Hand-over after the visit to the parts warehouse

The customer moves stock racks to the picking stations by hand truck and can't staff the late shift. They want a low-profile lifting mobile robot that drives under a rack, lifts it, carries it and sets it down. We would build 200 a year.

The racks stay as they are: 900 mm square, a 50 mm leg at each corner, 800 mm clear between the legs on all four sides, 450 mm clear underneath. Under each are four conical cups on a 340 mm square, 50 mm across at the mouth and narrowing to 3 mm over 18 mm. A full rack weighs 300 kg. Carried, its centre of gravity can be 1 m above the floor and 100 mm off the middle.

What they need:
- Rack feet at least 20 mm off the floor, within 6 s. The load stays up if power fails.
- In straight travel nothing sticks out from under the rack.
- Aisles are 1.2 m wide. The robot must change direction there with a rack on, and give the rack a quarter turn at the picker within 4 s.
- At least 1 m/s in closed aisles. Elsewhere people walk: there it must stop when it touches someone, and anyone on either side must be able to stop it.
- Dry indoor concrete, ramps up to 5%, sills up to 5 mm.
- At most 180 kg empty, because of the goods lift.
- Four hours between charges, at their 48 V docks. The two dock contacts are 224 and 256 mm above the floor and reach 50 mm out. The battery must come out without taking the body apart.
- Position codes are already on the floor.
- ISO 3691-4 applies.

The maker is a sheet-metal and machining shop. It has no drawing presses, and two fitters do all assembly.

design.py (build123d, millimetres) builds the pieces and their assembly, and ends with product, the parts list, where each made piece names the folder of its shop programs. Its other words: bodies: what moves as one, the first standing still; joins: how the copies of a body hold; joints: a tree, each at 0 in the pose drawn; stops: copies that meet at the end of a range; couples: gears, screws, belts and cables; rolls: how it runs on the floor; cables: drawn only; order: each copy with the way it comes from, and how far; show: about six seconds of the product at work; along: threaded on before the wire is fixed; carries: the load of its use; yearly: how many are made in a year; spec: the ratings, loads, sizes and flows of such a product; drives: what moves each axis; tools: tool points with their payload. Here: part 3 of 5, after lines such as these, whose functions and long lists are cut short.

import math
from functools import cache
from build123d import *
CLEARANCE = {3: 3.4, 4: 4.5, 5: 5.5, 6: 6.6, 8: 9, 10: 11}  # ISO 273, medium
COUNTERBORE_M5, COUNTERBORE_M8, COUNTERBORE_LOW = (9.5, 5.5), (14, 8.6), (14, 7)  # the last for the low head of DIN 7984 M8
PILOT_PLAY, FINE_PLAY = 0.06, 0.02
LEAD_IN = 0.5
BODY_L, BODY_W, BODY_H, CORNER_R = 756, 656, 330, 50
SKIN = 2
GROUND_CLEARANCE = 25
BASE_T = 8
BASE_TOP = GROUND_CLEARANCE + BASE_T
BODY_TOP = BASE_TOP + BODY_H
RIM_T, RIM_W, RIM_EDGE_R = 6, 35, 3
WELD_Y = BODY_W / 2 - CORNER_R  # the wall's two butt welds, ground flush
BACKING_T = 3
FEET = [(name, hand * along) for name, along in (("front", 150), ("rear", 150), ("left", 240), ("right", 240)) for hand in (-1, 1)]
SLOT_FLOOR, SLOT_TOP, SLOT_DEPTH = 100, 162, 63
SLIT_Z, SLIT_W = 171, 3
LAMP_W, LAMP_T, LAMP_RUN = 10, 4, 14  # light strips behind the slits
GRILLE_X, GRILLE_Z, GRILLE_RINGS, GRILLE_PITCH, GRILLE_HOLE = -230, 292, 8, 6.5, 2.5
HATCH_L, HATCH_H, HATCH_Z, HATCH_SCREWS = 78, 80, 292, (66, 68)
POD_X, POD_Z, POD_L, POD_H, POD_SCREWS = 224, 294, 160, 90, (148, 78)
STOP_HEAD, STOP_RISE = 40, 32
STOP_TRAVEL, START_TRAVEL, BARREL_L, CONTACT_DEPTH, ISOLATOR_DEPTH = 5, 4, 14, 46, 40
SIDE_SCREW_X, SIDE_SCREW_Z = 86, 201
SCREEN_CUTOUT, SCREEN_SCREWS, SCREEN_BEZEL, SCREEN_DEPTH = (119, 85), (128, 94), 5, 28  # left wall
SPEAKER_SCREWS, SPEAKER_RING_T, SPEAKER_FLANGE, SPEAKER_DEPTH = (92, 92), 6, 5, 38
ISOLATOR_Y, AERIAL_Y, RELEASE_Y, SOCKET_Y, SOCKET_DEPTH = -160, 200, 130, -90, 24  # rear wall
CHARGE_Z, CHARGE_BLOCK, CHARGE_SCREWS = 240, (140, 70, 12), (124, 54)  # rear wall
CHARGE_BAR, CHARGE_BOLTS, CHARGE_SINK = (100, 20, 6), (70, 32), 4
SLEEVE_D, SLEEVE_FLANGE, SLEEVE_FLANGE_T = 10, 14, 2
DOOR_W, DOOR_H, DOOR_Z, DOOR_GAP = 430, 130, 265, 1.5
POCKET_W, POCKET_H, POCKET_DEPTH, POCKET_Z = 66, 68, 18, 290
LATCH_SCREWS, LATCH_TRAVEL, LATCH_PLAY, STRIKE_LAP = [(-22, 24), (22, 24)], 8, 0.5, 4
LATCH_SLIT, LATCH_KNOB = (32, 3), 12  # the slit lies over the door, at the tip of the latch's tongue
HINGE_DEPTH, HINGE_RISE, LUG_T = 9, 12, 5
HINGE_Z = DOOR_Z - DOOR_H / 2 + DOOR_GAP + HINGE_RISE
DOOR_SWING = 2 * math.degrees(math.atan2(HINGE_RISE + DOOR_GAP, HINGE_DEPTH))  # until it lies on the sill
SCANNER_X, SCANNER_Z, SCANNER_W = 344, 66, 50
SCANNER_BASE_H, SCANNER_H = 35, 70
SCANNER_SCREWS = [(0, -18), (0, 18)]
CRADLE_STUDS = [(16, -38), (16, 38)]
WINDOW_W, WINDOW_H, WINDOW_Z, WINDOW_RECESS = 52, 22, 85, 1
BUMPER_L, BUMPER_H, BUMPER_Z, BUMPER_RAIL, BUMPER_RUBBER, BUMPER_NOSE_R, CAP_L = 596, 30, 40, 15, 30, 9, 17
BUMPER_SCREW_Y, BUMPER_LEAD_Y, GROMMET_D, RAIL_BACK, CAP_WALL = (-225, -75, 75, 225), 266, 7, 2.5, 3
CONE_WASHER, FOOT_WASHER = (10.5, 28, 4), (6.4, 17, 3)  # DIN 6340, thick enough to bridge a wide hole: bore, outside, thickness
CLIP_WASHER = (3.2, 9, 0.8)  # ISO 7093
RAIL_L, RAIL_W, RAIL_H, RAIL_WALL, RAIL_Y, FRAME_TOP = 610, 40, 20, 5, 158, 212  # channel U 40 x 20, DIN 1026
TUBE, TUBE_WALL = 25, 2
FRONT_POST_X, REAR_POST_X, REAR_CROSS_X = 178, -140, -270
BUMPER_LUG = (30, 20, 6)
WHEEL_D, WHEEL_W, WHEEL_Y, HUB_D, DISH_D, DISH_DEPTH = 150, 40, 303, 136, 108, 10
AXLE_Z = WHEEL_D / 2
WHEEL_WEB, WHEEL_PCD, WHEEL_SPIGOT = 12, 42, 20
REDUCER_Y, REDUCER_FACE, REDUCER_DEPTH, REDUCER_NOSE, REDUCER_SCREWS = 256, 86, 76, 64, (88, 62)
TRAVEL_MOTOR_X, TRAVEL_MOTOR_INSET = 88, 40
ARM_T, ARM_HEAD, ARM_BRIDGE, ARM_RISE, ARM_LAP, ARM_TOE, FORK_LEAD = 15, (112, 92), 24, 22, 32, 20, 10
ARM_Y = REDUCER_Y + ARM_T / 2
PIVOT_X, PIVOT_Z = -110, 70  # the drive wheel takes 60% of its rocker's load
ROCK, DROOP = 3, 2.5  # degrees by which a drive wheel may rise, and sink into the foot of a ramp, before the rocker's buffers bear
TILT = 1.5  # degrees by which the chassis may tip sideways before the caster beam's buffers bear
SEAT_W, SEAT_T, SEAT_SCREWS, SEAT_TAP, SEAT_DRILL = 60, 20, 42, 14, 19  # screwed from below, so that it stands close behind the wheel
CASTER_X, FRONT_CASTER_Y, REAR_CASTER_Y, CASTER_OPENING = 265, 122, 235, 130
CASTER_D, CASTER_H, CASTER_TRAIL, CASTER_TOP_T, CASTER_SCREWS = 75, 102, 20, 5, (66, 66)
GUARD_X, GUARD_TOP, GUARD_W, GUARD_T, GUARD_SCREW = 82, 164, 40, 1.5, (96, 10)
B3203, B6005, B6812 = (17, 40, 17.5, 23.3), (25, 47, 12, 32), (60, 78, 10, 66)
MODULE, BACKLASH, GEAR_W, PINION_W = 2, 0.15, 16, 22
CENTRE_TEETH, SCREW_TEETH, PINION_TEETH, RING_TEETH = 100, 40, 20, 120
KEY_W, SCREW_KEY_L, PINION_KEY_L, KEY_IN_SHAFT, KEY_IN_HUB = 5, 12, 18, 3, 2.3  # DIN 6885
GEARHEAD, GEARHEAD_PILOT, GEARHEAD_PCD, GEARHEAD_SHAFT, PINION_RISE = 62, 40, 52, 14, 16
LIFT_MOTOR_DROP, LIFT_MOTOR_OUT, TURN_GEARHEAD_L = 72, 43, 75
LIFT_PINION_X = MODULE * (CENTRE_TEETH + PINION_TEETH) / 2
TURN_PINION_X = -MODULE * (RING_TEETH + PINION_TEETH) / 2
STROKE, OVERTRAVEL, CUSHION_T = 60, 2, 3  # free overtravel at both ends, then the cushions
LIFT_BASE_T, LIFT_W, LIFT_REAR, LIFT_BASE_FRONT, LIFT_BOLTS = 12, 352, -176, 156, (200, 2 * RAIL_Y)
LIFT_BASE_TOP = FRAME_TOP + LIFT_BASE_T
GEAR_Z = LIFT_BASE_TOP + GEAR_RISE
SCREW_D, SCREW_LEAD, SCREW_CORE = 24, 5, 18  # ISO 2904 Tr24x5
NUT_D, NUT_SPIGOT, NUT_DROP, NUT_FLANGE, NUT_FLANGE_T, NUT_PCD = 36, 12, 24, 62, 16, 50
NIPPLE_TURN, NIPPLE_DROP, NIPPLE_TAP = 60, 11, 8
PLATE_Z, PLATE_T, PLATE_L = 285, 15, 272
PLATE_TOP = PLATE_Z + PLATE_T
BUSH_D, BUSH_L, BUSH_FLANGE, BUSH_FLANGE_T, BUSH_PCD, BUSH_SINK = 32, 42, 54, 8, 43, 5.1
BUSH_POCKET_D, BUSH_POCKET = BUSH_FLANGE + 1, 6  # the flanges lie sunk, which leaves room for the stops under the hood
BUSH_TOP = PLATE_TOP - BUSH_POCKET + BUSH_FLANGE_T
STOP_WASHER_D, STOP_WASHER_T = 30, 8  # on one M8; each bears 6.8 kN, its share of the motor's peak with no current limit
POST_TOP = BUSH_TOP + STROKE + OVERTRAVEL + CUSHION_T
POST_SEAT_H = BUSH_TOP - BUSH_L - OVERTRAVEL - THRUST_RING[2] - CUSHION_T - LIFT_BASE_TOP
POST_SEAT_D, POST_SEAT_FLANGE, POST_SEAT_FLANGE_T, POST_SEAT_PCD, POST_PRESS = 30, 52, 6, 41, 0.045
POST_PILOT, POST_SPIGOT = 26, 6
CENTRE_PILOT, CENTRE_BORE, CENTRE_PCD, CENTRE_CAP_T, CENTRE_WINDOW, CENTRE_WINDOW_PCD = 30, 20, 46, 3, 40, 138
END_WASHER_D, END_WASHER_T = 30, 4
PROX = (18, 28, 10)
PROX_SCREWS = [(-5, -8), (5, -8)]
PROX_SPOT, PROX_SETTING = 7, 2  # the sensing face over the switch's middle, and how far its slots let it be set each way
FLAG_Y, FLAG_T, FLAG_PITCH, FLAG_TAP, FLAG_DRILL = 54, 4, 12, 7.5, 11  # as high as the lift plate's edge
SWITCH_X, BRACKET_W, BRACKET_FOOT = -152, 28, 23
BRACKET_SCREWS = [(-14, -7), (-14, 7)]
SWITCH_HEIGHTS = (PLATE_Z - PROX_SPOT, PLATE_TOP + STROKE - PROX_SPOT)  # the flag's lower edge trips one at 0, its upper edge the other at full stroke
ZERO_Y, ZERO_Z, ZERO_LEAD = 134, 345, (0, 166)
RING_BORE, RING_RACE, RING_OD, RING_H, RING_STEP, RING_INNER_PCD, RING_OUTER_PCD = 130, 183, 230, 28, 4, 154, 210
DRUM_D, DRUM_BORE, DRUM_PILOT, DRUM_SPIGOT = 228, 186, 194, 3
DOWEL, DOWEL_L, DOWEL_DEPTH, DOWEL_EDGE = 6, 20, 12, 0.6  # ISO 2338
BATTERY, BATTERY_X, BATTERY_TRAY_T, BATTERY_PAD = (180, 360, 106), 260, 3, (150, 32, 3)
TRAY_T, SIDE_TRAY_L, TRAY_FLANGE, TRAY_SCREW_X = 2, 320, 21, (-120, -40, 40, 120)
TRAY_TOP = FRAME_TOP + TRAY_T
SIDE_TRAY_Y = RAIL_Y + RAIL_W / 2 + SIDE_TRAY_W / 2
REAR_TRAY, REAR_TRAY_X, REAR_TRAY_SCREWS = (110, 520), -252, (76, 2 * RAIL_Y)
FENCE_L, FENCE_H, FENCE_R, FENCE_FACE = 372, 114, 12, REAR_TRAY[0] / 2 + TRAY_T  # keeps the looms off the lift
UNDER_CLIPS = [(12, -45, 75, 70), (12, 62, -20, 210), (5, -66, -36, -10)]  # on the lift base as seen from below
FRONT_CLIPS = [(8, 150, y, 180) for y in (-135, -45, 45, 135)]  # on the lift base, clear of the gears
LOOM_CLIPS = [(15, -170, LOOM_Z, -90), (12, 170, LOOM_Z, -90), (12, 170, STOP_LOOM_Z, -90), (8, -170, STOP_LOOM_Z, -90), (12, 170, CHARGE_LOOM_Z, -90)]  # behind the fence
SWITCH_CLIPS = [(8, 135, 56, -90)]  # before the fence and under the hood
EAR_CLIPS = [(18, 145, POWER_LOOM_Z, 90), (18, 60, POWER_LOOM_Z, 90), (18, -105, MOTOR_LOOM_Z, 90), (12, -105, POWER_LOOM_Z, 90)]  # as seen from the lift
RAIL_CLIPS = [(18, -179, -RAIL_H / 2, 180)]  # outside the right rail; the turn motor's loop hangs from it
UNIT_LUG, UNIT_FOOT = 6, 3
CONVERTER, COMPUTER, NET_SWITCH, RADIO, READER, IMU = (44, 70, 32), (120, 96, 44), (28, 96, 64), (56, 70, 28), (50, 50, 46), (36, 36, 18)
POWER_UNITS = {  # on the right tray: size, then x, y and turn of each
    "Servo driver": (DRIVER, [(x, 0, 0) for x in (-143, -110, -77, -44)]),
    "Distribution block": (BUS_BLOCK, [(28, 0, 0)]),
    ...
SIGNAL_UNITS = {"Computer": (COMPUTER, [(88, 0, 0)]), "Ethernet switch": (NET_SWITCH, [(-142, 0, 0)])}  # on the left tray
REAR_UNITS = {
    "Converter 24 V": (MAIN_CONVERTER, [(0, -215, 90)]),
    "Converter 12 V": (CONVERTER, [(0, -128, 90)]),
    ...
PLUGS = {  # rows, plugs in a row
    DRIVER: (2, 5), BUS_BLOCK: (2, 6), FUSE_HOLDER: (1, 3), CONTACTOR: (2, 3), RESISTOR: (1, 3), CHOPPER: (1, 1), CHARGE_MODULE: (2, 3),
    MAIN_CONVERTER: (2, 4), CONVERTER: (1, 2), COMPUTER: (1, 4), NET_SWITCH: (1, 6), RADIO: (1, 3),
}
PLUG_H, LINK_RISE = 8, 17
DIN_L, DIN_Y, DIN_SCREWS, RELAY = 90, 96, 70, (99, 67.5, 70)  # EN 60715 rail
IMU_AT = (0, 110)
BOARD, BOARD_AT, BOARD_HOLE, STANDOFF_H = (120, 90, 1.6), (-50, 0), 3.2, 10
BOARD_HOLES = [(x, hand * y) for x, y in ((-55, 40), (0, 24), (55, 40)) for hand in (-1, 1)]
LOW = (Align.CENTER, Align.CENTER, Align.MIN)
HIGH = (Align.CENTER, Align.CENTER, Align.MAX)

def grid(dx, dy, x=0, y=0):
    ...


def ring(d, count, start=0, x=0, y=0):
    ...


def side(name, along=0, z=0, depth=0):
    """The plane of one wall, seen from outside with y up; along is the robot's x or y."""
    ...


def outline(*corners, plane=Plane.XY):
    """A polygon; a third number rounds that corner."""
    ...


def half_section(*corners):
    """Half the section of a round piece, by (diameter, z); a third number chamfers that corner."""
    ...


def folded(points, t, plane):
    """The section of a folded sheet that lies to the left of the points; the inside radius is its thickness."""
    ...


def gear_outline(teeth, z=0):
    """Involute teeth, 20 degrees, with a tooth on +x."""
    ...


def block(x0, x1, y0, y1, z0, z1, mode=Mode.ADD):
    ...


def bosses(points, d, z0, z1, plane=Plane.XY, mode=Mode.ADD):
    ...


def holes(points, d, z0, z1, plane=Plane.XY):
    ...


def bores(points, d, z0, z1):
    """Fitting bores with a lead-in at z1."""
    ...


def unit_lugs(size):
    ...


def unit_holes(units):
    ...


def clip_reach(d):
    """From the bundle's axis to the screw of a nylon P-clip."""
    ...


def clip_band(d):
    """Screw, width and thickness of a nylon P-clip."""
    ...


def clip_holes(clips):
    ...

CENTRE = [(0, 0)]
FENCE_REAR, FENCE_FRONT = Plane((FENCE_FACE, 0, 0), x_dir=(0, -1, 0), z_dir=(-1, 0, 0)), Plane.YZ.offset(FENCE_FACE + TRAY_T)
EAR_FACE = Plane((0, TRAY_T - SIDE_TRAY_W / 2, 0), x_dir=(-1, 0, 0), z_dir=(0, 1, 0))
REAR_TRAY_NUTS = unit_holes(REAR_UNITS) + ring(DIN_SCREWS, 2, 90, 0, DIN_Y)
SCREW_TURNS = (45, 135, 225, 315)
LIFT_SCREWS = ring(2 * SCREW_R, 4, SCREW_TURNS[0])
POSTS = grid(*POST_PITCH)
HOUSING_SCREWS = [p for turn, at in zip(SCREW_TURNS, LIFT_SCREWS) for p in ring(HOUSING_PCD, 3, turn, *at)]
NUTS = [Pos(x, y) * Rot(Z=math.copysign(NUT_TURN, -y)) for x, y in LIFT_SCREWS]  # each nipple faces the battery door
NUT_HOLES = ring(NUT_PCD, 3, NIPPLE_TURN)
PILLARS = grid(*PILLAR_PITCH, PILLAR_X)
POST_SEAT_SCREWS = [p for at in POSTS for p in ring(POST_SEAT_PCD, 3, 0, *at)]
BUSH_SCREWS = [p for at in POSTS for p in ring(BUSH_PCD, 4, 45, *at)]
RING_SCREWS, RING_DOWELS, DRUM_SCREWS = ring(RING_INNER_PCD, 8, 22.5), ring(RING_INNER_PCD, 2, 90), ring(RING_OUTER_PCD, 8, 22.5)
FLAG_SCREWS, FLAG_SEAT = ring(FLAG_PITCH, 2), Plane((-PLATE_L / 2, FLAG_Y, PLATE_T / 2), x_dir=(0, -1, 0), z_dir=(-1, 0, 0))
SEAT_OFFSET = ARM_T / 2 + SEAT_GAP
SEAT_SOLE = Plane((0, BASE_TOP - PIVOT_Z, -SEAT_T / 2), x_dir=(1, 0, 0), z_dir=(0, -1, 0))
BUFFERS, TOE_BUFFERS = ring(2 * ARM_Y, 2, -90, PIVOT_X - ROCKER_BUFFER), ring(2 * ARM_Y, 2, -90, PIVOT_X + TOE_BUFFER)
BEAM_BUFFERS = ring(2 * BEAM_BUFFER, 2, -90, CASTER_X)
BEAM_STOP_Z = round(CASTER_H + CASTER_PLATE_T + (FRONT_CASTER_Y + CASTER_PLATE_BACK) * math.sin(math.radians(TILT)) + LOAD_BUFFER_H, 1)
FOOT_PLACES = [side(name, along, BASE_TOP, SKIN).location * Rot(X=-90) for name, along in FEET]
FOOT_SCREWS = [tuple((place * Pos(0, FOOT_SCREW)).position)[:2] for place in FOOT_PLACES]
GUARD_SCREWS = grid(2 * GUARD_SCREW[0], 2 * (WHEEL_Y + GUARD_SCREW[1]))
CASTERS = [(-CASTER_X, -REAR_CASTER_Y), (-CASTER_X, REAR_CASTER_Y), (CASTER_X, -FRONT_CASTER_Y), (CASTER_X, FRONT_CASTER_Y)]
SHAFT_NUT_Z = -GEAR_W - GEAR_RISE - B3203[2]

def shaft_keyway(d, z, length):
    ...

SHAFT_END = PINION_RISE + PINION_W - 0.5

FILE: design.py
def gearhead_front():
    bosses(CENTRE, GEARHEAD_PILOT - PILOT_PLAY, 0, 3)
    holes(CENTRE, 17.1, -20, 3)
    holes(CENTRE, 30.1, -25.05, -14.95)
    holes(ring(GEARHEAD_PCD, 4, 45), 5, -12, 0)


@cache
def make_lift_reducer():
    half = GEARHEAD / 2
    with BuildPart() as case:
        bosses(CENTRE, GEARHEAD - 1, half - LIFT_MOTOR_DROP, 0)
        block(-half, half, -LIFT_MOTOR_OUT, half, -LIFT_MOTOR_DROP - half, half - LIFT_MOTOR_DROP)  # bevel stage
        holes([(0, -LIFT_MOTOR_DROP)], 50, LIFT_MOTOR_OUT - 4, LIFT_MOTOR_OUT, Plane.XZ)
        gearhead_front()
    return case.part


@cache
def make_turn_reducer():
    half = GEARHEAD / 2
    with BuildPart() as case:
        bosses(CENTRE, GEARHEAD - 1, -TURN_GEARHEAD_L, 0)
        block(-half, half, -half, half, -TURN_GEARHEAD_L, 20 - TURN_GEARHEAD_L)
        holes(CENTRE, 50, -TURN_GEARHEAD_L, 4 - TURN_GEARHEAD_L)
        gearhead_front()
    return case.part


@cache
def make_reducer_shaft():
    seat = GEARHEAD_SHAFT - 0.02
    with BuildPart() as shaft:
        revolve(half_section((0, -25), (30, -25), (30, -15), (17, -15), (17, PINION_RISE), (seat, PINION_RISE), (seat, SHAFT_END, LEAD_IN), (5, SHAFT_END), (5, SHAFT_END - 14), (0, SHAFT_END - 14)), Axis.Z)
        extrude(shaft_keyway(GEARHEAD_SHAFT, PINION_RISE + PINION_W / 2, PINION_KEY_L), KEY_W, mode=Mode.SUBTRACT)
    return shaft.part


def race(d):
    return [(d, RING_H / 2 - 5), (d + 10, RING_H / 2), (d, RING_H / 2 + 5)]


@cache
def make_slewing_inner():
    top = RING_H - RING_STEP
    with BuildPart() as inner:
        revolve(half_section((RING_BORE, 0), (RING_RACE, 0), *race(RING_RACE), (RING_RACE, top), (RING_BORE, top, 1)), Axis.Z)
        holes(RING_SCREWS, CLEARANCE[8], 0, top)
        holes(RING_SCREWS, COUNTERBORE_M8[0], top - COUNTERBORE_M8[1], top)
        holes(RING_DOWELS, DOWEL + 0.04, 0, top)
    return inner.part


@cache
def make_slewing_outer():
    bore = RING_RACE + 0.1
    with BuildPart() as outer:
        extrude(gear_outline(RING_TEETH, RING_STEP), GEAR_W)
        bosses(CENTRE, RING_OD, RING_STEP, RING_H)
        revolve(half_section((0, 0), (bore, 0), *race(bore), (bore, RING_H), (0, RING_H)), Axis.Z, mode=Mode.SUBTRACT)
        bores(CENTRE, DRUM_PILOT, RING_H - DRUM_SPIGOT - 0.5, RING_H)
        holes(DRUM_SCREWS, 8, 0, RING_H)
    return outer.part


@cache
def make_caster_top():
    with BuildPart() as top:
        with BuildSketch():
            RectangleRounded(CASTER_SCREWS[0] + 18, CASTER_SCREWS[1] + 18, 8)
        extrude(amount=-CASTER_TOP_T)
        revolve(half_section((0, 0), (58, 0), (58, -12), (20, -12), (20, -17), (30, -17), (30, -20), (0, -20)), Axis.Z)  # swivel race and king pin
        holes(grid(*CASTER_SCREWS), CLEARANCE[8], -CASTER_TOP_T, 0)
    return top.part


CASTER_AXLE = (-CASTER_TRAIL, CASTER_D / 2 - CASTER_H)


@cache
def make_caster_fork():
    x, z = CASTER_AXLE
    with BuildPart() as fork:
        bosses(CENTRE, 58, -23, -12.05)
        extrude(outline((-26, -22), (24, -22), (x + 12, z - 14, 10), (x - 16, z - 14, 10), plane=Plane.XZ), 5, both=True)
        holes(CENTRE, 20.1, -17, -12)
        holes(CENTRE, 30.1, -20.05, -16.95)
        holes([CASTER_AXLE], 12.1, -6, 6, Plane.XZ)
    return fork.part


@cache
def make_caster_wheels():
    half = [(12, 5.1), (24, 5.1), (24, 7), (CASTER_D, 7, 2), (CASTER_D, 25, 2), (56, 25), (52, 21), (20, 21), (20, 25), (0, 25)]
    with BuildPart() as wheels:
        revolve(half_section(*half, *[(c[0], -c[1], *c[2:]) for c in half[::-1]]), Axis.Z)
    return wheels.part


# Fittings and electrics, as bought

LATCH_BACK = SKIN - POCKET_DEPTH


@cache
def make_latch_body():
    with BuildPart() as body:
        block(1 - POCKET_W / 2 + SKIN, POCKET_W / 2 - 1 - SKIN, 12, POCKET_H / 2, LATCH_BACK, -8)
        block(-5.1, 5.1, 24 - LATCH_TRAVEL, 30, -13, -8, Mode.SUBTRACT)  # the bolt's guide
        block(-8.1, 8.1, 24 - LATCH_TRAVEL, 30, -13.1, -10.9, Mode.SUBTRACT)
        holes(LATCH_SCREWS, 3, LATCH_BACK, -9)
    return body.part


@cache
def make_latch_bolt():
    top, face = POCKET_H / 2, -SKIN - LATCH_PLAY
    with BuildPart() as bolt:
        block(-30, 30, 12, top - 1, -7.9, -5)
        block(-30, 30, 12, 15, -5, -2)  # finger ledge
        bosses([(0, 22)], LATCH_KNOB, -5, -2)
        fillet(bolt.edges().filter_by(GeomType.CIRCLE).sort_by(Axis.Z)[-1], 1.5)
        extrude(outline((top - 2, -7.9), (top + 1, -7.9), (top + 5, -3.5), (top + 5, face), (top - 2, face), plane=Plane.YZ), 14, both=True)  # ramped tongue
        block(-5, 5, 24, 30, -13, -7)
        block(-8, 8, 24, 30, -13, -11)
    return bolt.part


def button_barrel(collar, height):
    with BuildPart() as barrel:
        revolve(half_section((0, -BARREL_L), (22, -BARREL_L), (22, 0), (collar, 0), (collar, height, 1.5), (22.2, height), (22.2, 1), (0, 1)), Axis.Z)
    return barrel.part


@cache
def make_stop_collar():
    return button_barrel(32, 12)


@cache
def make_stop_head():
    with BuildPart() as head:
        revolve(half_section((0, 1 + STOP_TRAVEL), (22, 1 + STOP_TRAVEL), (22, 17), (STOP_HEAD, 17, 1.5), (STOP_HEAD, STOP_RISE - 1, 2), (16, STOP_RISE), (0, STOP_RISE)), Axis.Z)
        holes(ring(STOP_HEAD + 3, 12), 4.5, 17, STOP_RISE)  # grip for the twist release
    return head.part


@cache
def make_start_bezel():
    return button_barrel(29.5, 11)


@cache
def make_start_button():
    with BuildPart() as button:
        revolve(half_section((0, 1 + START_TRAVEL), (22, 1 + START_TRAVEL), (22, 11.5, 0.8), (0, 11.5)), Axis.Z)
    return button.part


CONTACT_TERMINALS = grid(10, 28)


@cache
def make_contact_block():
    with BuildPart() as contacts:
        block(-14, 14, -15, 15, -20, -BARREL_L)
        for x in (-10, 0.3):
            block(x, x + 9.7, -19, 19, -CONTACT_DEPTH, -20)
        block(-5, 5, -5, 5, -CONTACT_DEPTH, -20)
        holes(CONTACT_TERMINALS, 6, -CONTACT_DEPTH, 2 - CONTACT_DEPTH)
    return contacts.part


ISOLATOR_STUDS = [(x, 0, -ISOLATOR_DEPTH - PLUG_H) for x in (-12, 12)]


@cache
def make_isolator():
    with BuildPart() as isolator:
        block(-24, 24, -24, 24, -ISOLATOR_DEPTH, -SKIN)
        bosses(CENTRE, 22, -SKIN, 9)
        block(-3, 3, -10, 10, 9, 26)
        bosses([stud[:2] for stud in ISOLATOR_STUDS], 9, -ISOLATOR_DEPTH - PLUG_H, -ISOLATOR_DEPTH)
    return isolator.part


@cache
def make_aerial():
    with BuildPart() as aerial:
        revolve(half_section((0, -BARREL_L), (22, -BARREL_L), (22, 0), (46, 0), (44, 15, 4), (0, 15)), Axis.Z)
    return aerial.part


@cache
def make_release_switch():
    with BuildPart() as switch:
        revolve(half_section((0, -BARREL_L), (22, -BARREL_L), (22, 0), (30, 0), (30, 9, 1.5), (19, 9), (19, 10.5, 0.6), (0, 10.5)), Axis.Z)
        block(-1, 1, -4, 4, 4, 10.5, Mode.SUBTRACT)
    return switch.part


@cache
def make_charge_socket():
    with BuildPart() as inlet:
        revolve(half_section((0, -SOCKET_DEPTH), (18, -SOCKET_DEPTH, 1), (18, -BARREL_L), (22, -BARREL_L), (22, 0), (30, 0), (30, 3), (24, 3), (24, 12, 1), (0, 12)), Axis.Z)
        holes(ring(9, 2), 4, 0, 12)
        block(-1.5, 1.5, 9, 12, 4, 12, Mode.SUBTRACT)  # key
    return inlet.part


LAMP_R = CORNER_R - SKIN
LAMP_PLUGS = [(-LAMP_RUN, LAMP_R - LAMP_T, 0), (LAMP_R - LAMP_T, -LAMP_RUN, 0)]


@cache
def make_corner_lamp():
    """About the corner's axis; it has a plug at each end."""
    with BuildPart() as lamp:
        for r, mode in ((LAMP_R, Mode.ADD), (LAMP_R - LAMP_T, Mode.SUBTRACT)):
            extrude(outline((-LAMP_RUN, -LAMP_RUN), (r, -LAMP_RUN), (r, r, r), (-LAMP_RUN, r)), LAMP_W / 2, both=True, mode=mode)
        block(-LAMP_RUN, PLUG_H - LAMP_RUN, LAMP_R - 2 * LAMP_T, LAMP_R, -LAMP_W / 2, LAMP_W / 2)
        block(LAMP_R - 2 * LAMP_T, LAMP_R, -LAMP_RUN, PLUG_H - LAMP_RUN, -LAMP_W / 2, LAMP_W / 2)
    return lamp.part


SCANNER_PLUGS = [(-SCANNER_W / 2 - 3, y, 14) for y in (-12, 12)]


@cache
def make_scanner():
    with BuildPart() as scanner:
        with BuildSketch():
            RectangleRounded(SCANNER_W, SCANNER_W, 3)
        extrude(amount=SCANNER_BASE_H)
        revolve(half_section((0, SCANNER_BASE_H), (46, SCANNER_BASE_H), (46, 40), (43, 40), (41, 58), (44, 58), (44, SCANNER_H, 3), (0, SCANNER_H)), Axis.Z)
        holes(grid(41, 41), 5, SCANNER_BASE_H - 1, SCANNER_BASE_H)
        bosses(grid(41, 41), 4, SCANNER_BASE_H - 1, SCANNER_BASE_H + 0.5)  # heads of its case screws
        holes(SCANNER_SCREWS, 3, 0, 7)
        for x, y, z in SCANNER_PLUGS:
            block(x, 0, y - 5, y + 5, z - 5, z + 5)
    return scanner.part


@cache
def make_speaker():
    with BuildPart() as speaker:
        with BuildSketch():
            RectangleRounded(SPEAKER_SCREWS[0] + 22, SPEAKER_SCREWS[1] + 22, 11)
        extrude(amount=SPEAKER_FLANGE)
        revolve(half_section((0, 0), (106, 0), (106, 6), (60, 24), (60, SPEAKER_DEPTH, 1), (0, SPEAKER_DEPTH)), Axis.Z)
        revolve(half_section((0, 0), (100, 0), (26, 20), (0, 16)), Axis.Z, mode=Mode.SUBTRACT)
        holes(grid(*SPEAKER_SCREWS), CLEARANCE[4], 0, SPEAKER_FLANGE)
    return speaker.part


@cache
def make_touch_screen():
    with BuildPart() as screen:
        with BuildSketch():
            RectangleRounded(SCREEN_SCREWS[0] + 10, SCREEN_SCREWS[1] + 10, 5)
        extrude(amount=SCREEN_BEZEL)
        Box(SCREEN_CUTOUT[0] - 1, SCREEN_CUTOUT[1] - 1, SCREEN_DEPTH, align=HIGH)
        block(-48, 48, -28, 28, SCREEN_BEZEL - 1, SCREEN_BEZEL, Mode.SUBTRACT)
        holes(grid(*SCREEN_SCREWS), CLEARANCE[3], 0, SCREEN_BEZEL)
    return screen.part


BATTERY_PLUGS = [(BATTERY[0] / 2 + PLUG_H, 12 - BATTERY[1] / 2, z) for z in (92, 74, 56)]  # plus, minus, CAN: angled plugs behind the door


@cache
def make_battery():
    with BuildPart() as battery:
        Box(*BATTERY, align=LOW)
        fillet(battery.edges(), 4)
        for z in (56, 82):  # pulling grip
            block(BATTERY[0] / 2 - 16, BATTERY[0] / 2, -55, 55, z, z + 16, Mode.SUBTRACT)
        for x, y, z in BATTERY_PLUGS:
            block(x - PLUG_H, x + PLUG_H, y, y + 24, z - 7, z + 7)
    return battery.part


@cache
def make_grommet():
    with BuildPart() as grommet:
        revolve(half_section((5, -SKIN - 1), (GROMMET_D, -SKIN - 1, 0.4), (GROMMET_D, RAIL_BACK), (10, RAIL_BACK), (10, RAIL_BACK + 1), (5, RAIL_BACK + 1, 1)), Axis.Z)
    return grommet.part


RIBBON_END = (2.5, BUMPER_L / 2 - 10, 0)
RIBBON_PLUG = (RIBBON_END[0], RIBBON_END[1] + PLUG_H, 0)


@cache
def make_switch_ribbon():
    with BuildPart() as ribbon:
        Box(2 * RIBBON_END[0], 2 * RIBBON_END[1], 16, align=(Align.MIN, Align.CENTER, Align.CENTER))
        block(0.5, 4.5, RIBBON_END[1], RIBBON_PLUG[1], -3, 3)  # plug, reached by pulling off the cap
    return ribbon.part


@cache
def make_proximity_switch():
    with BuildPart() as switch:
        Box(*PROX, align=LOW)
        holes([(0, PROX_SPOT)], 10, PROX[2] - 0.3, PROX[2])
        holes(PROX_SCREWS, 3, 0, 8)
    return switch.part


def unit_plugs(size):
    rows, count = PLUGS[size]
    return [((r - (rows - 1) / 2) * size[0] / rows, (k - (count - 1) / 2) * size[1] / count, size[2] + PLUG_H) for r in range(rows) for k in range(count)]


def keyed_plugs(points):
    for x, y, z in points:
        block(x - 5.5, x + 5.5, y - 5, y + 5, z - PLUG_H, z)
        block(x - 1.5, x + 1.5, y, y + 6.5, z - PLUG_H, z - 2)


def unit_case(size):
    w, length, h = size
    Box(w, length + 4 * UNIT_LUG, UNIT_FOOT, align=LOW)
    Box(w, length, h, align=LOW)
    holes(unit_lugs(size), CLEARANCE[4], 0, UNIT_FOOT)


@cache
def make_unit(size, finned=False):
    """A cased unit on two lugs, with its keyed plugs on top."""
    with BuildPart() as unit:
        unit_case(size)
        keyed_plugs(unit_plugs(size))
        if finned:
            with Locations(*[(x, 0, z) for x in (-size[0] / 2, size[0] / 2) for z in range(9, size[2] - 4, 7)]):
                Box(8, size[1], 4, mode=Mode.SUBTRACT)
    return unit.part


READER_PLUG, IMU_PLUG = (-READER[0] / 2 - PLUG_H, 0, READER[2] - 12), (0, 0, IMU[2] + PLUG_H)


@cache
def make_code_reader():
    with BuildPart() as reader:
        unit_case(READER)
        bosses(CENTRE, 24, READER[2], READER[2] + 14)  # lens
        holes(CENTRE, 18, READER[2] + 11, READER[2] + 14)
        bosses(ring(38, 8), 5, READER[2], READER[2] + 2)  # ring light
        block(READER_PLUG[0], 0, -6, 6, READER_PLUG[2] - 6, READER_PLUG[2] + 6)
    return reader.part


@cache
def make_inertial_unit():
    with BuildPart() as unit:
        unit_case(IMU)
        keyed_plugs([IMU_PLUG])
    return unit.part


@cache
def make_din_rail():
    with BuildPart() as rail:  # EN 60715, 35 x 7.5
        extrude(folded([(-17.5, 6.5), (-13.5, 6.5), (-13.5, 0), (13.5, 0), (13.5, 6.5), (17.5, 6.5)], 1, Plane.XZ), DIN_L / 2, both=True)
        holes(ring(DIN_SCREWS, 2, 90), CLEARANCE[4], 0, 1)
    return rail.part


RELAY_PLUGS = [(x, y, 7.5 + RELAY[2] + PLUG_H) for y in (-22.5, 0, 22.5) for x in range(-42, 43, 14)]


@cache
def make_safety_relay():
    x, y = RELAY[0] / 2, RELAY[1] / 2
    with BuildPart() as relay:
        block(-x, x, -y, y, 7.5, 7.5 + RELAY[2])
        for hand in (-1, 1):  # catches on the rail
            extrude(outline((hand * 17.5, 7.5), (hand * 17.5, 6.5), (hand * 16.9, 6.5), (hand * 17.8, 3.5), (hand * 19, 3.5), (hand * 19, 7.5), plane=Plane.XZ), y, both=True)
        keyed_plugs(RELAY_PLUGS)
    return relay.part


# Where every copy stands, in the order in which it goes in

PLACES, BODIES, JOINS, JOINTS, STOPS, ORDER = {}, {"chassis": []}, [], [], [], []
X, Y, Z = Vector(1, 0, 0), Vector(0, 1, 0), Vector(0, 0, 1)
FLIP = Rot(X=180)


def xyz(vector):
    return [round(v, 4) + 0 for v in Vector(vector)]


def axis(place):
    return place.z_axis.direction


def at(points, z=0, place=Location()):
    return [place * Pos(x, y, z) for x, y in points]


def wall(name, along=0, z=0, depth=0):
    return side(name, along, z, depth).location


def copies(name, places, body="chassis"):
    """Stands copies of a piece on a body, and gives their names."""
    names = []
    for place in places if isinstance(places, list) else [places]:
        PLACES.setdefault(name, []).append(place)
        names.append(f"{name}-{len(PLACES[name])}")
    BODIES.setdefault(body, []).extend(names)
    return names


def put(steps, names, *way, to=(), by="weld", **more):
    """One step: from a direction, or along several moves counted from its place outward."""
    move = {"path": [xyz(v) for v in way]} if len(way) > 1 else {"from": xyz(way[0].normalized()), "travel": way[0].length} if way else {}
    steps.append({"put": names, **move, **more})
    JOINS.extend([name, other, by] for name in names for other in to)
    return names


def screws(steps, name, places, body="chassis", travel=40):
    return put(steps, copies(name, places, body), axis(places[0]) * travel)


def group(steps, name, inner, *way):
    steps.append({"group": name, "steps": inner})
    put(steps, ["@" + name], *way)


def joint(name, kind, on, place, direction=None, **more):
    JOINTS.append({"name": name, "type": kind, "on": on, "moves": name, "at": xyz(place.position), "axis": xyz(direction or axis(place)), **more})


def bearing(steps, name, place, way, inner_body, outer_body):
    inner, outer = copies(name + " inner ring", place, inner_body), copies(name + " outer ring", place, outer_body)
    put(steps, inner + outer, way)
    return inner, outer


def press(names, others):
    JOINS.extend([a, b, "press"] for a, b in zip(names, others))


def clinch(steps, d, places, sheet, travel=10):
    put(steps, copies(f"Clinch nut M{d}", places), axis(places[0]) * travel, to=sheet, by="press")


def clips(steps, table, face, travel=30, way=None):
    for d, x, y, turn in table:
        (screw, _, t), place = clip_band(d), face * Pos(x, y) * Rot(Z=turn)
        put(steps, copies(f"Cable clip {d}", place), axis(place) * travel if way is None else way)
        screws(steps, f"Clip screw M{screw}", at([(clip_reach(d), 0)], 2 * t + 0.2, place), travel=travel)


def clip_nuts(steps, table, face, sheet):
    for clip in table:
        clinch(steps, clip_band(clip[0])[0], [place * FLIP for place in at(clip_holes([clip]), -TRAY_T, face)], sheet)


def units(steps, table, tray):
    for name, (size, places) in table.items():
        put(steps, copies(name, [tray * Pos(x, y, TRAY_T) * Rot(Z=turn) for x, y, turn in places]), Z * 120)
    screws(steps, "Unit screw", at(unit_holes(table), TRAY_T + UNIT_FOOT, tray))


def weld_frame():
    base = put(ORDER, copies("Base plate", Pos(0, 0, GROUND_CLEARANCE)))
    posts = []
    for name, x in (("Front sill", FRONT_POST_X), ("Rear sill", REAR_POST_X)):
        sill = put(ORDER, copies(name, Pos(x, 0, BASE_TOP + TUBE / 2) * Rot(Z=90)), Z * 200, to=base)
        posts.append(put(ORDER, copies("Frame post", [Pos(x, y, (BASE_TOP + TUBE + FRAME_TOP - RAIL_WALL) / 2) * Rot(Y=90) for y in (-RAIL_Y, RAIL_Y)]), Z * 200, to=sill))
    rails = []
    for name, y, pair in zip(("Right rail", "Left rail"), (-RAIL_Y, RAIL_Y), zip(*posts)):
        steps, place = [], Pos(0, y, FRAME_TOP) * FLIP
        rails += put(steps, copies(name, place), to=pair)
        put(steps, copies("Weld nut", at(ring(LIFT_BOLTS[0], 2), RAIL_WALL, place)), Z * -30, to=rails[-1:])
        group(ORDER, name.lower(), steps, Z * 50)
    put(ORDER, copies("Cross tube", [Pos(x, 0, FRAME_TOP - RAIL_H / 2) * Rot(Z=90) for x in (FRONT_POST_X, REAR_CROSS_X)]), Z * 50, to=rails)
    for rail, place in zip(rails, at(BEAM_BUFFERS, BEAM_STOP_Z)):
        put(ORDER, copies("Stop post", place), X * 100, to=[rail])
    put(ORDER, copies("Buffer", at(BUFFERS, BASE_TOP)), Z * 200)
    put(ORDER, copies("Load buffer", at(TOE_BUFFERS, BASE_TOP)), Z * 200)
    put(ORDER, copies("Load buffer", [place * FLIP for place in at(BEAM_BUFFERS, BEAM_STOP_Z)]), Z * -20, X * 150)
    imu = Pos(*IMU_AT, BASE_TOP) * Rot(Z=90)
    put(ORDER, copies("Inertial unit", imu), Z * 200)
    screws(ORDER, "Unit screw", at(unit_lugs(IMU), UNIT_FOOT, imu))


def build_swing_arm(body, piece, pivot, casters, stops, *way):
    """An arm with its caster plates, pin, bearings, seats and casters; the pivot's z is the pin's axis."""
    steps = []
    arm = put(steps, copies(piece, pivot, body))
    put(steps, copies("Caster plate", [Pos(x, y, CASTER_H) * Rot(Z=turn) for _, (x, y), turn in casters], body), Z * -100, to=arm)
    pin = put(steps, copies("Pivot pin", pivot, body), axis(pivot) * 120, to=arm, by="press")
    seats = [pivot * Rot(Y=turn) * Pos(0, 0, -SEAT_OFFSET) for turn in (0, 180)]
    for seat in seats:
        inner, _ = bearing(steps, "Pivot bearing", seat * Pos(0, 0, -B6005[2]), axis(seat) * -100, body, "chassis")
        press(inner, pin)
        put(steps, copies("Pivot seat", seat), axis(seat) * -100)
    group(ORDER, body, steps, *way)
    screws(ORDER, "Seat screw", [place for seat in seats for place in at(ring(SEAT_SCREWS, 2), BASE_T, seat * SEAT_SOLE.location)])
    joint(body, "hinge", "chassis", pivot, range=sorted(stops), holds_by="load")  # a level floor keeps it off its buffers
    STOPS.extend({"joint": body, "at": angle, "between": pair} for angle, pair in stops.items())
    for name, (x, y), turn in casters:  # from below, through the base plate
        top, axle = Pos(x, y, CASTER_H) * Rot(Z=turn), Pos(x - CASTER_TRAIL, y, CASTER_D / 2) * Rot(X=-90)
        put(ORDER, copies("Caster top", top, body) + copies("Caster fork", Pos(x, y, CASTER_H), name + " swivel") + copies("Caster wheels", axle, name + " caster"), Z * -120)
        screws(ORDER, "Caster screw", at(grid(*CASTER_SCREWS), CASTER_TOP_T, top * FLIP), body, 120)
        joint(name + " swivel", "hinge", body, top)
        joint(name + " caster", "hinge", name + " swivel", axle)


SIDES = (("right", -1), ("left", 1))


def build_running_gear():
    for k, (name, hand) in enumerate(SIDES, 1):
        stops = {-DROOP: [f"Rocker arm-{k}", f"Load buffer-{k}"], ROCK: [f"Rocker arm-{k}", f"Buffer-{k}"]}
        build_swing_arm(name + " rocker", "Rocker arm", Pos(PIVOT_X, hand * ARM_Y, PIVOT_Z) * Rot(X=90), [("rear " + name, CASTERS[k - 1], 0)], stops, Z * 250)
    casters = [("front right", CASTERS[2], 90), ("front left", CASTERS[3], -90)]
    stops = {-TILT: ["Caster plate-3", "Load buffer-3"], TILT: ["Caster plate-4", "Load buffer-4"]}
    build_swing_arm("caster beam", "Caster beam", Plane((CASTER_X, 0, PIVOT_Z), x_dir=Y, z_dir=X).location, casters, stops, Z * 2, X * 200)
    put(ORDER, copies("Wheel guard", [Rot(Z=turn) * Pos(0, WHEEL_Y, BASE_TOP) for turn in (180, 0)]), Z * 200)
    screws(ORDER, "Guard screw", at(GUARD_SCREWS, BASE_TOP + GUARD_T))


def fit_travel_drives():
    """With the shell on, as in the field: the gear motor from below, its screws and the wheel through the arch."""
    for name, hand in SIDES:
        body, wheel, tyre = name + " rocker", name + " wheel", []
        face, hub = (Pos(0, hand * y, AXLE_Z) * Rot(X=-90 * hand) for y in (REDUCER_Y, WHEEL_Y))
        motor = Plane((TRAVEL_MOTOR_X, hand * (REDUCER_Y - TRAVEL_MOTOR_INSET), AXLE_Z), x_dir=-Y, z_dir=-X).location
        put(ORDER, copies("Travel reducer", face, body) + copies("Travel motor", motor, body) + copies("Travel output", face, wheel), Z * -150)
        screws(ORDER, "Reducer screw", at(grid(*REDUCER_SCREWS), ARM_T, face), body, 100)
        put(tyre, copies("Wheel hub", hub, wheel))
        put(tyre, copies("Wheel tread", hub, wheel), to=tyre[0]["put"], by="overmould", in_place="poured")  # injected round the hub
        group(ORDER, wheel, tyre, axis(hub) * 60)
        screws(ORDER, "Wheel screw", at(ring(WHEEL_PCD, 6), WHEEL_W / 2 - DISH_DEPTH, hub), wheel)
        joint(wheel, "hinge", body, hub, Y)


def fit_pinion_drive(steps, name, face, motor, plate, on):
    """A gear motor under a plate, with the pinion on its shaft; the pinion stands half a tooth round."""
    body, shaft = name.lower() + " pinion", face * Rot(Z=180 / PINION_TEETH)
    put(steps, copies(name + " reducer", face, on) + copies(name + " motor", face * motor.location, on) + copies(name + " reducer shaft", shaft, body), Z * -250)
    screws(steps, "Gear motor screw", at(ring(GEARHEAD_PCD, 4, 45), plate - COUNTERBORE_M5[1], face), on)
    key = shaft * Pos(GEARHEAD_SHAFT / 2 - KEY_IN_SHAFT, 0, PINION_RISE + PINION_W / 2) * Rot(Y=90)
    put(steps, copies("Pinion key", key, body), axis(key) * 6, Z * 200)
    put(steps, copies("Pinion", shaft * Pos(0, 0, PINION_RISE), body), Z * 200)
    put(steps, copies("End washer", shaft * Pos(0, 0, PINION_RISE + PINION_W), body), Z * 200)
    screws(steps, "End screw", at(CENTRE, PINION_RISE + PINION_W + END_WASHER_T, shaft), body)
    joint(body, "hinge", on, face)

def build_lift_base(steps):
    put(steps, copies("Lift base", Pos(0, 0, FRAME_TOP)))
    for k, (turn, (x, y), nut) in enumerate(zip(SCREW_TURNS, LIFT_SCREWS, NUTS), 1):
        body, jack, shoulder = f"screw {k}", [], nut * Pos(0, 0, GEAR_Z + GEAR_W)
        screw = put(jack, copies("Lift screw", shoulder, body))
        put(jack, copies("Screw key", shoulder * Pos(B3203[0] / 2 - KEY_IN_SHAFT, 0, -GEAR_W / 2) * Rot(Y=90), body), shoulder.x_axis.direction * 20)
        put(jack, copies("Screw gear", shoulder * Pos(0, 0, -GEAR_W), body), Z * -60, to=screw, by="press")
        put(jack, copies("Gear spacer", Pos(x, y, LIFT_BASE_TOP), body), Z * -60)
        cartridge, seat = [], Pos(x, y, LIFT_BASE_TOP) * Rot(Z=turn)
        housing = put(cartridge, copies("Bearing housing", seat))
        inner, _ = bearing(cartridge, "Screw bearing", seat * Pos(0, 0, -B3203[2]), Z * 40, body, "chassis")
        put(cartridge, copies("Circlip", seat), Z * 20, to=housing, by="snap")
        group(jack, f"screw bearing {k}", cartridge, Z * -60)
        press(inner, screw)
        screws(jack, "Shaft nut", [shoulder * Pos(0, 0, SHAFT_NUT_Z) * FLIP], body)
        group(steps, body, jack, Z * 200)
        joint(body, "hinge", "chassis", shoulder)
    screws(steps, "Housing screw", at(HOUSING_SCREWS, 0, Pos(0, 0, FRAME_TOP) * FLIP))
    fit_pinion_drive(steps, "Lift", Pos(LIFT_PINION_X, 0, FRAME_TOP), Plane((0, -LIFT_MOTOR_OUT, -LIFT_MOTOR_DROP), x_dir=-Z, z_dir=Y), LIFT_BASE_T, "chassis")
    reader = Pos(0, 0, FRAME_TOP) * FLIP
    put(steps, copies("Code reader", reader), Z * -120)
    screws(steps, "Reader screw", at(unit_lugs(READER), UNIT_FOOT, reader))
    clips(steps, UNDER_CLIPS, reader)
    clips(steps, FRONT_CLIPS, Pos(0, 0, LIFT_BASE_TOP))
    put(steps, copies("Centre hub", Pos(0, 0, LIFT_BASE_TOP)), Z * 100)
    for nut in NUTS:  # the screws are still free: each is turned until its nut stands on a height gauge, then the centre gear times them
        place = nut * Pos(0, 0, PLATE_Z)
        put(steps, copies("Lift nut", place, "lift"), Z * 110, lead=SCREW_LEAD, at=xyz(place.position))
        screws(steps, "Grease nipple", [place * Pos(NUT_FLANGE / 2, 0, -NIPPLE_DROP) * Rot(Y=90)], "lift", 15)
    wheel = []
    gear = put(wheel, copies("Centre gear", Pos(0, 0, GEAR_Z), "centre gear"))
    _, outer = bearing(wheel, "Centre bearing", Pos(0, 0, GEAR_Z), Z * -30, "chassis", "centre gear")
    press(outer, gear)
    group(steps, "centre gear", wheel, Z * 100)
    put(steps, copies("Centre cap", Pos(0, 0, GEAR_Z + B6812[2])), Z * 100)
    screws(steps, "Centre screw", at(ring(CENTRE_PCD, 3), GEAR_Z + B6812[2] + CENTRE_CAP_T))
    joint("centre gear", "hinge", "chassis", Pos(0, 0, GEAR_Z))
    for k, place in enumerate(at(POSTS, LIFT_BASE_TOP), 1):
        guide = []
        put(guide, copies("Post seat", place))
        put(guide, copies("Guide post", place), Z * 60, to=guide[0]["put"], by="press")
        screws(guide, "Post screw", [place * Pos(0, 0, -POST_SPIGOT) * FLIP])
        cushion = put(guide, copies("Stop cushion", place * Pos(0, 0, POST_SEAT_H)), Z * 120, to=guide[0]["put"], by="glue")
        put(guide, copies("Thrust ring", place * Pos(0, 0, POST_SEAT_H + CUSHION_T)), Z * 120, to=cushion, by="glue")
        group(steps, f"guide {k}", guide, Z * 200)
    screws(steps, "Post seat screw", at(POST_SEAT_SCREWS, LIFT_BASE_TOP + POST_SEAT_FLANGE_T))


def fit_switches(steps, bracket, place, heights, body):
    inner = []
    put(inner, copies(bracket, place, body))
    for z in heights:
        face = place * Plane((0, 0, z - place.position.Z), x_dir=Y, z_dir=X).location
        put(inner, copies("Proximity switch", face, body), axis(face) * 30)
        screws(inner, "Switch screw", at(PROX_SCREWS, TRAY_T, face * Rot(Y=180)), body)
    group(steps, bracket.lower(), inner, Z * 200)
    screws(steps, "Bracket screw", at(BRACKET_SCREWS, TRAY_T, place), body, 15)


def build_lift():
    steps = []
    build_lift_base(steps)
    plate = put(steps, copies("Lift plate", Pos(0, 0, PLATE_Z), "lift"), Z * 120)
    joint("lift", "slide", "chassis", Pos(0, 0, PLATE_Z), range=[0, STROKE])
    bushes = put(steps, copies("Guide bush", [place * FLIP for place in at(POSTS, PLATE_TOP - BUSH_POCKET)], "lift"), Z * 120)
    screws(steps, "Bush screw", at(BUSH_SCREWS, BUSH_TOP - BUSH_SINK), "lift")
    screws(steps, "Nut screw", [p for nut in NUTS for p in at(NUT_HOLES, PLATE_TOP - COUNTERBORE_M5[1], nut)], "lift")  # once each nut is turned in its slots until it bears
    for bush, place in zip(bushes, at(POSTS, BUSH_TOP)):
        put(steps, copies("Stop cushion", place, "lift"), Z * 120, to=[bush], by="glue")
    for mouth in (Pos(*ZERO_LEAD, PLATE_TOP), Pos(*ZERO_LEAD, PLATE_Z) * FLIP):
        put(steps, copies("Grommet", mouth * Pos(0, 0, -RAIL_BACK), "lift"), axis(mouth) * 20, to=plate, by="press")
    put(steps, copies("Stop washer", at(POSTS, POST_TOP)), Z * 30)
    screws(steps, "Stop screw", at(POSTS, POST_TOP + STOP_WASHER_T))
    fit_pinion_drive(steps, "Turn", Pos(TURN_PINION_X, 0, PLATE_Z), Plane((0, 0, -TURN_GEARHEAD_L), x_dir=-X, z_dir=Z), PLATE_T, "lift")  # plugs to the right
    for pin, place in zip(("Dowel", "Diamond pin"), at(RING_DOWELS, PLATE_TOP - DOWEL_DEPTH)):  # the diamond's lands stand square to the line between the pins
        put(steps, copies(pin, place, "lift"), Z * 100, to=plate, by="press")
    put(steps, copies("Slewing inner ring", Pos(0, 0, PLATE_TOP), "lift") + copies("Slewing gear ring", Pos(0, 0, PLATE_TOP), "deck turn"), Z * 100)
    screws(steps, "Slewing screw", at(RING_SCREWS, PLATE_TOP + RING_H - RING_STEP - COUNTERBORE_M8[1]), "lift")
    joint("deck turn", "hinge", "lift", Pos(0, 0, PLATE_TOP + RING_H / 2))
    flag = Pos(0, 0, PLATE_Z) * FLAG_SEAT.location
    put(steps, copies("Lift flag", flag, "lift"), X * -80)
    screws(steps, "Flag screw", at(FLAG_SCREWS, FLAG_T, flag), "lift")
    fit_switches(steps, "Lift switch bracket", Pos(SWITCH_X, FLAG_Y, LIFT_BASE_TOP), SWITCH_HEIGHTS, "chassis")
    fit_switches(steps, "Zero switch bracket", Pos(0, ZERO_Y, PLATE_TOP) * Rot(Z=-90), (ZERO_Z,), "lift")
    screws(steps, "Hood pillar", at(PILLARS, PLATE_TOP), "lift")
    group(ORDER, "lift", steps, Z * 18, Y * 45, Z * 250)
    screws(ORDER, "Lift bolt", at(grid(*LIFT_BOLTS), LIFT_BASE_TOP))


BOARD_PLACE = Pos(BOARD_AT[0], SIDE_TRAY_Y + BOARD_AT[1], TRAY_TOP + STANDOFF_H)


def build_trays():
    for name, hand, table in (("Power tray", -1, POWER_UNITS), ("Signal tray", 1, SIGNAL_UNITS)):
        steps, tray = [], Pos(0, hand * SIDE_TRAY_Y, FRAME_TOP)
        sheet = put(steps, copies(name, tray))
        clinch(steps, 4, [place * FLIP for place in at(unit_holes(table), 0, tray)], sheet)
        if table is SIGNAL_UNITS:
            put(steps, copies("Standoff", at(BOARD_HOLES, -STANDOFF_H - TRAY_T, BOARD_PLACE)), Z * -30, to=sheet, by="press")
            put(steps, copies("Control board", BOARD_PLACE), Z * 100)
            screws(steps, "Board screw", at(BOARD_HOLES, BOARD[2], BOARD_PLACE))
        else:
            clip_nuts(steps, EAR_CLIPS, tray * EAR_FACE.location, sheet)
        put(steps, copies("Side tray trim", tray * Pos(SIDE_TRAY_L / 2, 0, TRAY_T / 2)), X * 20, to=sheet, by="clamp")
        units(steps, table, tray)
        if table is POWER_UNITS:
            clips(steps, EAR_CLIPS, tray * EAR_FACE.location, way=Z * 120)
        group(ORDER, name.lower(), steps, Y * hand * 200)
        screws(ORDER, "Tray screw", [Pos(x, hand * (RAIL_Y + RAIL_W / 2 + TRAY_T), FRAME_TOP - RAIL_H / 2) * Rot(X=-90 * hand) for x in TRAY_SCREW_X])
    steps, tray = [], Pos(REAR_TRAY_X, 0, FRAME_TOP)
    sheet = put(steps, copies("Rear tray", tray))
    clinch(steps, 4, [place * FLIP for place in at(REAR_TRAY_NUTS, 0, tray)], sheet)
    fence = ((LOOM_CLIPS, tray * FENCE_REAR.location), (SWITCH_CLIPS, tray * FENCE_FRONT.location))
    for table, face in fence:
        clip_nuts(steps, table, face, sheet)
    for table, face in fence:
        clips(steps, table, face)
    put(steps, copies("Fence trim", tray * Pos(FENCE_FACE + TRAY_T / 2, 0)), Z * 120, to=sheet, by="clamp")
    put(steps, copies("Rear tray trim", at(ring((FENCE_L + REAR_TRAY[1]) / 2, 2, 90, REAR_TRAY[0] / 2), TRAY_T / 2, tray)), X * 20, to=sheet, by="clamp")
    units(steps, REAR_UNITS, tray)
    place = tray * Pos(0, DIN_Y, TRAY_T)
    rail = put(steps, copies("Relay rail", place), Z * 100)
    screws(steps, "Unit screw", at(ring(DIN_SCREWS, 2, 90), 1, place))
    put(steps, copies("Safety relay", place), Z * 100, to=rail, by="snap")
    group(ORDER, "rear tray", steps, Z * 200)
    screws(ORDER, "Tray screw", at(grid(*REAR_TRAY_SCREWS), TRAY_T, tray))
    clips(ORDER, RAIL_CLIPS, Pos(0, -RAIL_Y - RAIL_W / 2, FRAME_TOP) * Rot(X=90))


def hinge_place(y):
    """A lug whose thickness runs from y toward -y."""
    return Pos(BODY_L / 2 - HINGE_DEPTH, y, HINGE_Z) * Rot(X=90)


DOOR_EDGE = DOOR_W / 2 - DOOR_GAP
HINGE_FACE = DOOR_EDGE + 0.5


def weld_shell(steps):
    shell = put(steps, copies("Shell wall", Pos(0, 0, BASE_TOP)))
    left = put(steps, copies("Left wall", Pos(0, 0, BASE_TOP)), Y * 100, to=shell)
    for end, turn in (("front", Rot(Z=0)), ("rear", Rot(Z=180))):
        back = wall(end, 0, (SLOT_FLOOR + SLOT_TOP) / 2, SLOT_DEPTH + SKIN)
        inner, place = [], turn * Pos(SCANNER_X, 0, SLOT_FLOOR - SKIN)
        floor = put(inner, copies("Slot floor", place), to=shell + left)
        put(inner, copies("Cradle stud", at(CRADLE_STUDS, -SKIN, place * FLIP)), Z * 20, to=floor, by="press")
        group(steps, end + " slot floor", inner, axis(back) * -60, Z * -100)
        ceiling = put(steps, copies("Slot ceiling", turn * Pos(SCANNER_X, 0, SLOT_TOP)), axis(back) * -60, Z * 250, to=shell + left)
        put(steps, copies("Slot back", back), axis(back) * -20, Z * 300, to=floor + ceiling)
    for name, place in (
        ("Hatch frame", wall("right", 0, HATCH_Z, SKIN + BACKING_T)),
        ("Button frame", wall("right", POD_X, POD_Z, SKIN + BACKING_T)),
        ("Button frame", wall("left", POD_X, POD_Z, SKIN + BACKING_T)),
        ("Speaker ring", wall("right", GRILLE_X, GRILLE_Z, SKIN + SPEAKER_RING_T)),
        ("Door strike", wall("front", 0, DOOR_Z + DOOR_H / 2 - STRIKE_LAP, 2 * SKIN)),
    ):
        put(steps, copies(name, place), axis(place) * -20, Z * 150, to=left if place.position.Y > WELD_Y else shell)
    put(steps, copies("Shell lug", [hinge_place(-HINGE_FACE), hinge_place(HINGE_FACE + LUG_T)]), X * -20, Z * 200, to=shell)
    put(steps, copies("Bumper lug", [wall(end, y, BASE_TOP, SKIN + BUMPER_LUG[2]) for end in ("front", "rear") for y in BUMPER_SCREW_Y]), Z * -60, to=shell)
    for (name, _), place in zip(FEET, FOOT_PLACES):
        put(steps, copies("Shell foot", place), Z * -60, to=left if name == "left" else shell)
    rim = [Pos(0, 0, BODY_TOP - RIM_T) * Rot(Z=turn) for turn in (0, 180)]
    sides = put(steps, copies("Shell rim", rim[0]), Z * 50, to=left) + put(steps, copies("Shell rim", rim[1]), Z * 50, to=shell)
    put(steps, copies("End rim", rim), Z * 50, to=shell + sides)
    clinch(steps, 3, at(grid(*SCREEN_SCREWS), 0, wall("left", GRILLE_X, GRILLE_Z, SKIN) * FLIP), left)
    clinch(steps, 4, at(grid(*CHARGE_SCREWS), 0, wall("rear", 0, CHARGE_Z, SKIN) * FLIP), shell)
    return shell, left


def fit_lamps(steps, shell, left):
    """Front left, rear left, rear right, front right; the two screws over each arch hold the clips of their lead."""
    for turn, (x, y) in zip((0, 90, 180, 270), ((1, 1), (-1, 1), (-1, -1), (1, -1))):
        corner = Pos(x * (BODY_L / 2 - CORNER_R), y * (BODY_W / 2 - CORNER_R), SLIT_Z) * Rot(Z=turn)
        put(steps, copies("Corner lamp", corner), Vector(x, y) * -60, Z * 250, to=left if y > 0 else shell, by="glue")
    for name, _ in SIDES:
        heads, tab = at(ring(2 * SIDE_SCREW_X, 2), 0, wall(name, 0, SIDE_SCREW_Z)), 2 * clip_band(5)[2] + 0.2
        inside = [place * FLIP * Pos(0, 0, SKIN) for place in heads]
        screws(steps, "Side screw", heads)
        screws(steps, "Cable clip 5", [place * Rot(Z=-90) * Pos(-clip_reach(5), 0) for place in inside])
        screws(steps, "Clip washer", [place * Pos(0, 0, tab) for place in inside])
        screws(steps, "Clip nut", [place * Pos(0, 0, tab + CLIP_WASHER[2]) for place in inside])


def fit_door(steps):
    inner, pocket = [], wall("front", 0, POCKET_Z, SKIN)
    door = put(inner, copies("Door", wall("front", 0, DOOR_Z, SKIN), "door"))
    put(inner, copies("Door lug", [hinge_place(LUG_T - DOOR_EDGE), hinge_place(DOOR_EDGE)], "door"), X * -40, to=door)
    put(inner, copies("Finger pocket", pocket, "door"), X * -40, to=door)
    group(steps, "door", inner, X * 60)
    for hand in (-1, 1):
        put(steps, copies("Hinge screw", Pos(BODY_L / 2 - HINGE_DEPTH, hand * HINGE_FACE, HINGE_Z) * Rot(X=90 * hand)), Y * -hand * 20, X * -60, Z * 200)
    put(steps, copies("Latch body", pocket, "door") + copies("Latch bolt", pocket, "latch"), Z * 24, X * -60, Z * 60)
    screws(steps, "Latch screw", at(LATCH_SCREWS, POCKET_DEPTH, pocket * Rot(Y=180)), "door")
    joint("door", "hinge", "chassis", hinge_place(0), Y, range=[0, round(DOOR_SWING, 1)], after={"latch": LATCH_TRAVEL}, holds_by=["Latch bolt-1", "Door strike-1"])
    joint("latch", "slide", "door", pocket * Pos(0, 27, -12), -Z, range=[0, LATCH_TRAVEL], holds_by=["Latch bolt-1", "Latch body-1"])  # its own spring shuts it
    STOPS.append({"joint": "door", "at": 0, "between": ["Door-1", "Door strike-1"]})
    STOPS.append({"joint": "door", "at": round(DOOR_SWING, 1), "between": ["Door-1", "Shell wall-1"]})


def fit_charging_block(steps):
    inner, place = [], wall("rear", 0, CHARGE_Z)
    put(inner, copies("Charging block", place))
    put(inner, copies("Charging bar", at(ring(CHARGE_BOLTS[1], 2, 90), CHARGE_BLOCK[2] - CHARGE_SINK, place)), X * -30)
    screws(inner, "Charging bolt", at(grid(*CHARGE_BOLTS), CHARGE_BLOCK[2] - CHARGE_SINK + CHARGE_BAR[2], place))
    put(inner, copies("Contact sleeve", at(grid(*CHARGE_BOLTS), 0, place)), X * 30)
    flange = place * FLIP * Pos(0, 0, SLEEVE_FLANGE_T)
    put(inner, copies("Ring terminal", at(grid(*CHARGE_BOLTS)[:2], 0, flange)), X * 30)
    put(inner, copies("Terminal nut", at(grid(*CHARGE_BOLTS)[:2], 1, flange) + at(grid(*CHARGE_BOLTS)[2:], 0, flange)), X * 30)
    group(steps, "charging block", inner, X * -60)
    screws(steps, "Charging block screw", at(grid(*CHARGE_SCREWS), CHARGE_BLOCK[2], place))


def build_shell():
    steps = []
    shell, left = weld_shell(steps)
    for end, turn in (("front", Rot(Z=0)), ("rear", Rot(Z=180))):
        inner, window, scanner = [], wall(end, 0, WINDOW_Z, SKIN), turn * Pos(SCANNER_X, 0, SCANNER_Z)
        put(steps, copies("Window insert", window), axis(window) * -20, Z * -100, to=shell, by="glue")
        put(inner, copies("Scanner cradle", scanner))
        put(inner, copies("Scanner", scanner), Z * 60)
        screws(inner, "Scanner screw", at(SCANNER_SCREWS, SKIN, scanner * FLIP))
        group(steps, end + " scanner", inner, Z * -120)
        screws(steps, "Cradle nut", at(CRADLE_STUDS, 2 * SKIN + SCANNER_Z - SLOT_FLOOR, scanner * FLIP), travel=80)
    fit_lamps(steps, shell, left)
    fit_door(steps)
    fit_charging_block(steps)
    speaker, screen = wall("right", GRILLE_X, GRILLE_Z, SKIN + SPEAKER_RING_T) * FLIP, wall("left", GRILLE_X, GRILLE_Z)
    put(steps, copies("Speaker", speaker), Y * 50, Z * 150)
    screws(steps, "Speaker screw", at(grid(*SPEAKER_SCREWS), SPEAKER_FLANGE, speaker))
    put(steps, copies("Touch screen", screen), Y * 60)
    screws(steps, "Screen screw", at(grid(*SCREEN_SCREWS), SCREEN_BEZEL, screen))
    isolator = wall("rear", ISOLATOR_Y, POD_Z)
    put(steps, copies("Isolator", isolator), X * 80, Z * 120)
    put(steps, copies("Panel nut", isolator), X * -40)
    for name, y in (("Aerial", AERIAL_Y), ("Charge socket", SOCKET_Y), ("Release switch", RELEASE_Y)):
        put(steps, copies(name, wall("rear", y, POD_Z)), X * -60)
        put(steps, copies("Panel nut", wall("rear", y, POD_Z, SKIN) * FLIP), X * 60, Z * 120)
    put(steps, copies("Release contacts", wall("rear", RELEASE_Y, POD_Z)), X * 60, Z * 120)
    group(ORDER, "shell", steps, Z * 400)
    under = [place * FLIP for place in at(FOOT_SCREWS, GROUND_CLEARANCE)]
    screws(ORDER, "Foot washer", under)
    screws(ORDER, "Foot screw", [place * Pos(0, 0, FOOT_WASHER[2]) for place in under])


def fit_bumpers():
    for turn in (0, 180):
        place = Rot(Z=turn) * Pos(BODY_L / 2, 0, BUMPER_Z)
        along = place.y_axis.direction
        rail = put(ORDER, copies("Bumper rail", place), place.x_axis.direction * 60)
        screws(ORDER, "Bumper screw", at([(y, 0) for y in BUMPER_SCREW_Y], RAIL_BACK, place * Plane.YZ.location))
        put(ORDER, copies("Grommet", at([(BUMPER_LEAD_Y, 0)], 0, place * Plane.YZ.location)), place.x_axis.direction * 30, to=rail, by="press")
        strip = put(ORDER, copies("Bumper strip", place), along * 700)
        put(ORDER, copies("Switch ribbon", place * Pos(BUMPER_RAIL + 3, 0, 0)), along * 700, to=strip, by="glue")
        for end, way in ((Rot(X=0), along), (FLIP, -along)):
            put(ORDER, copies("Bumper cap", place * end * Pos(0, BUMPER_L / 2, 0)), way * 60, to=strip, by="press")
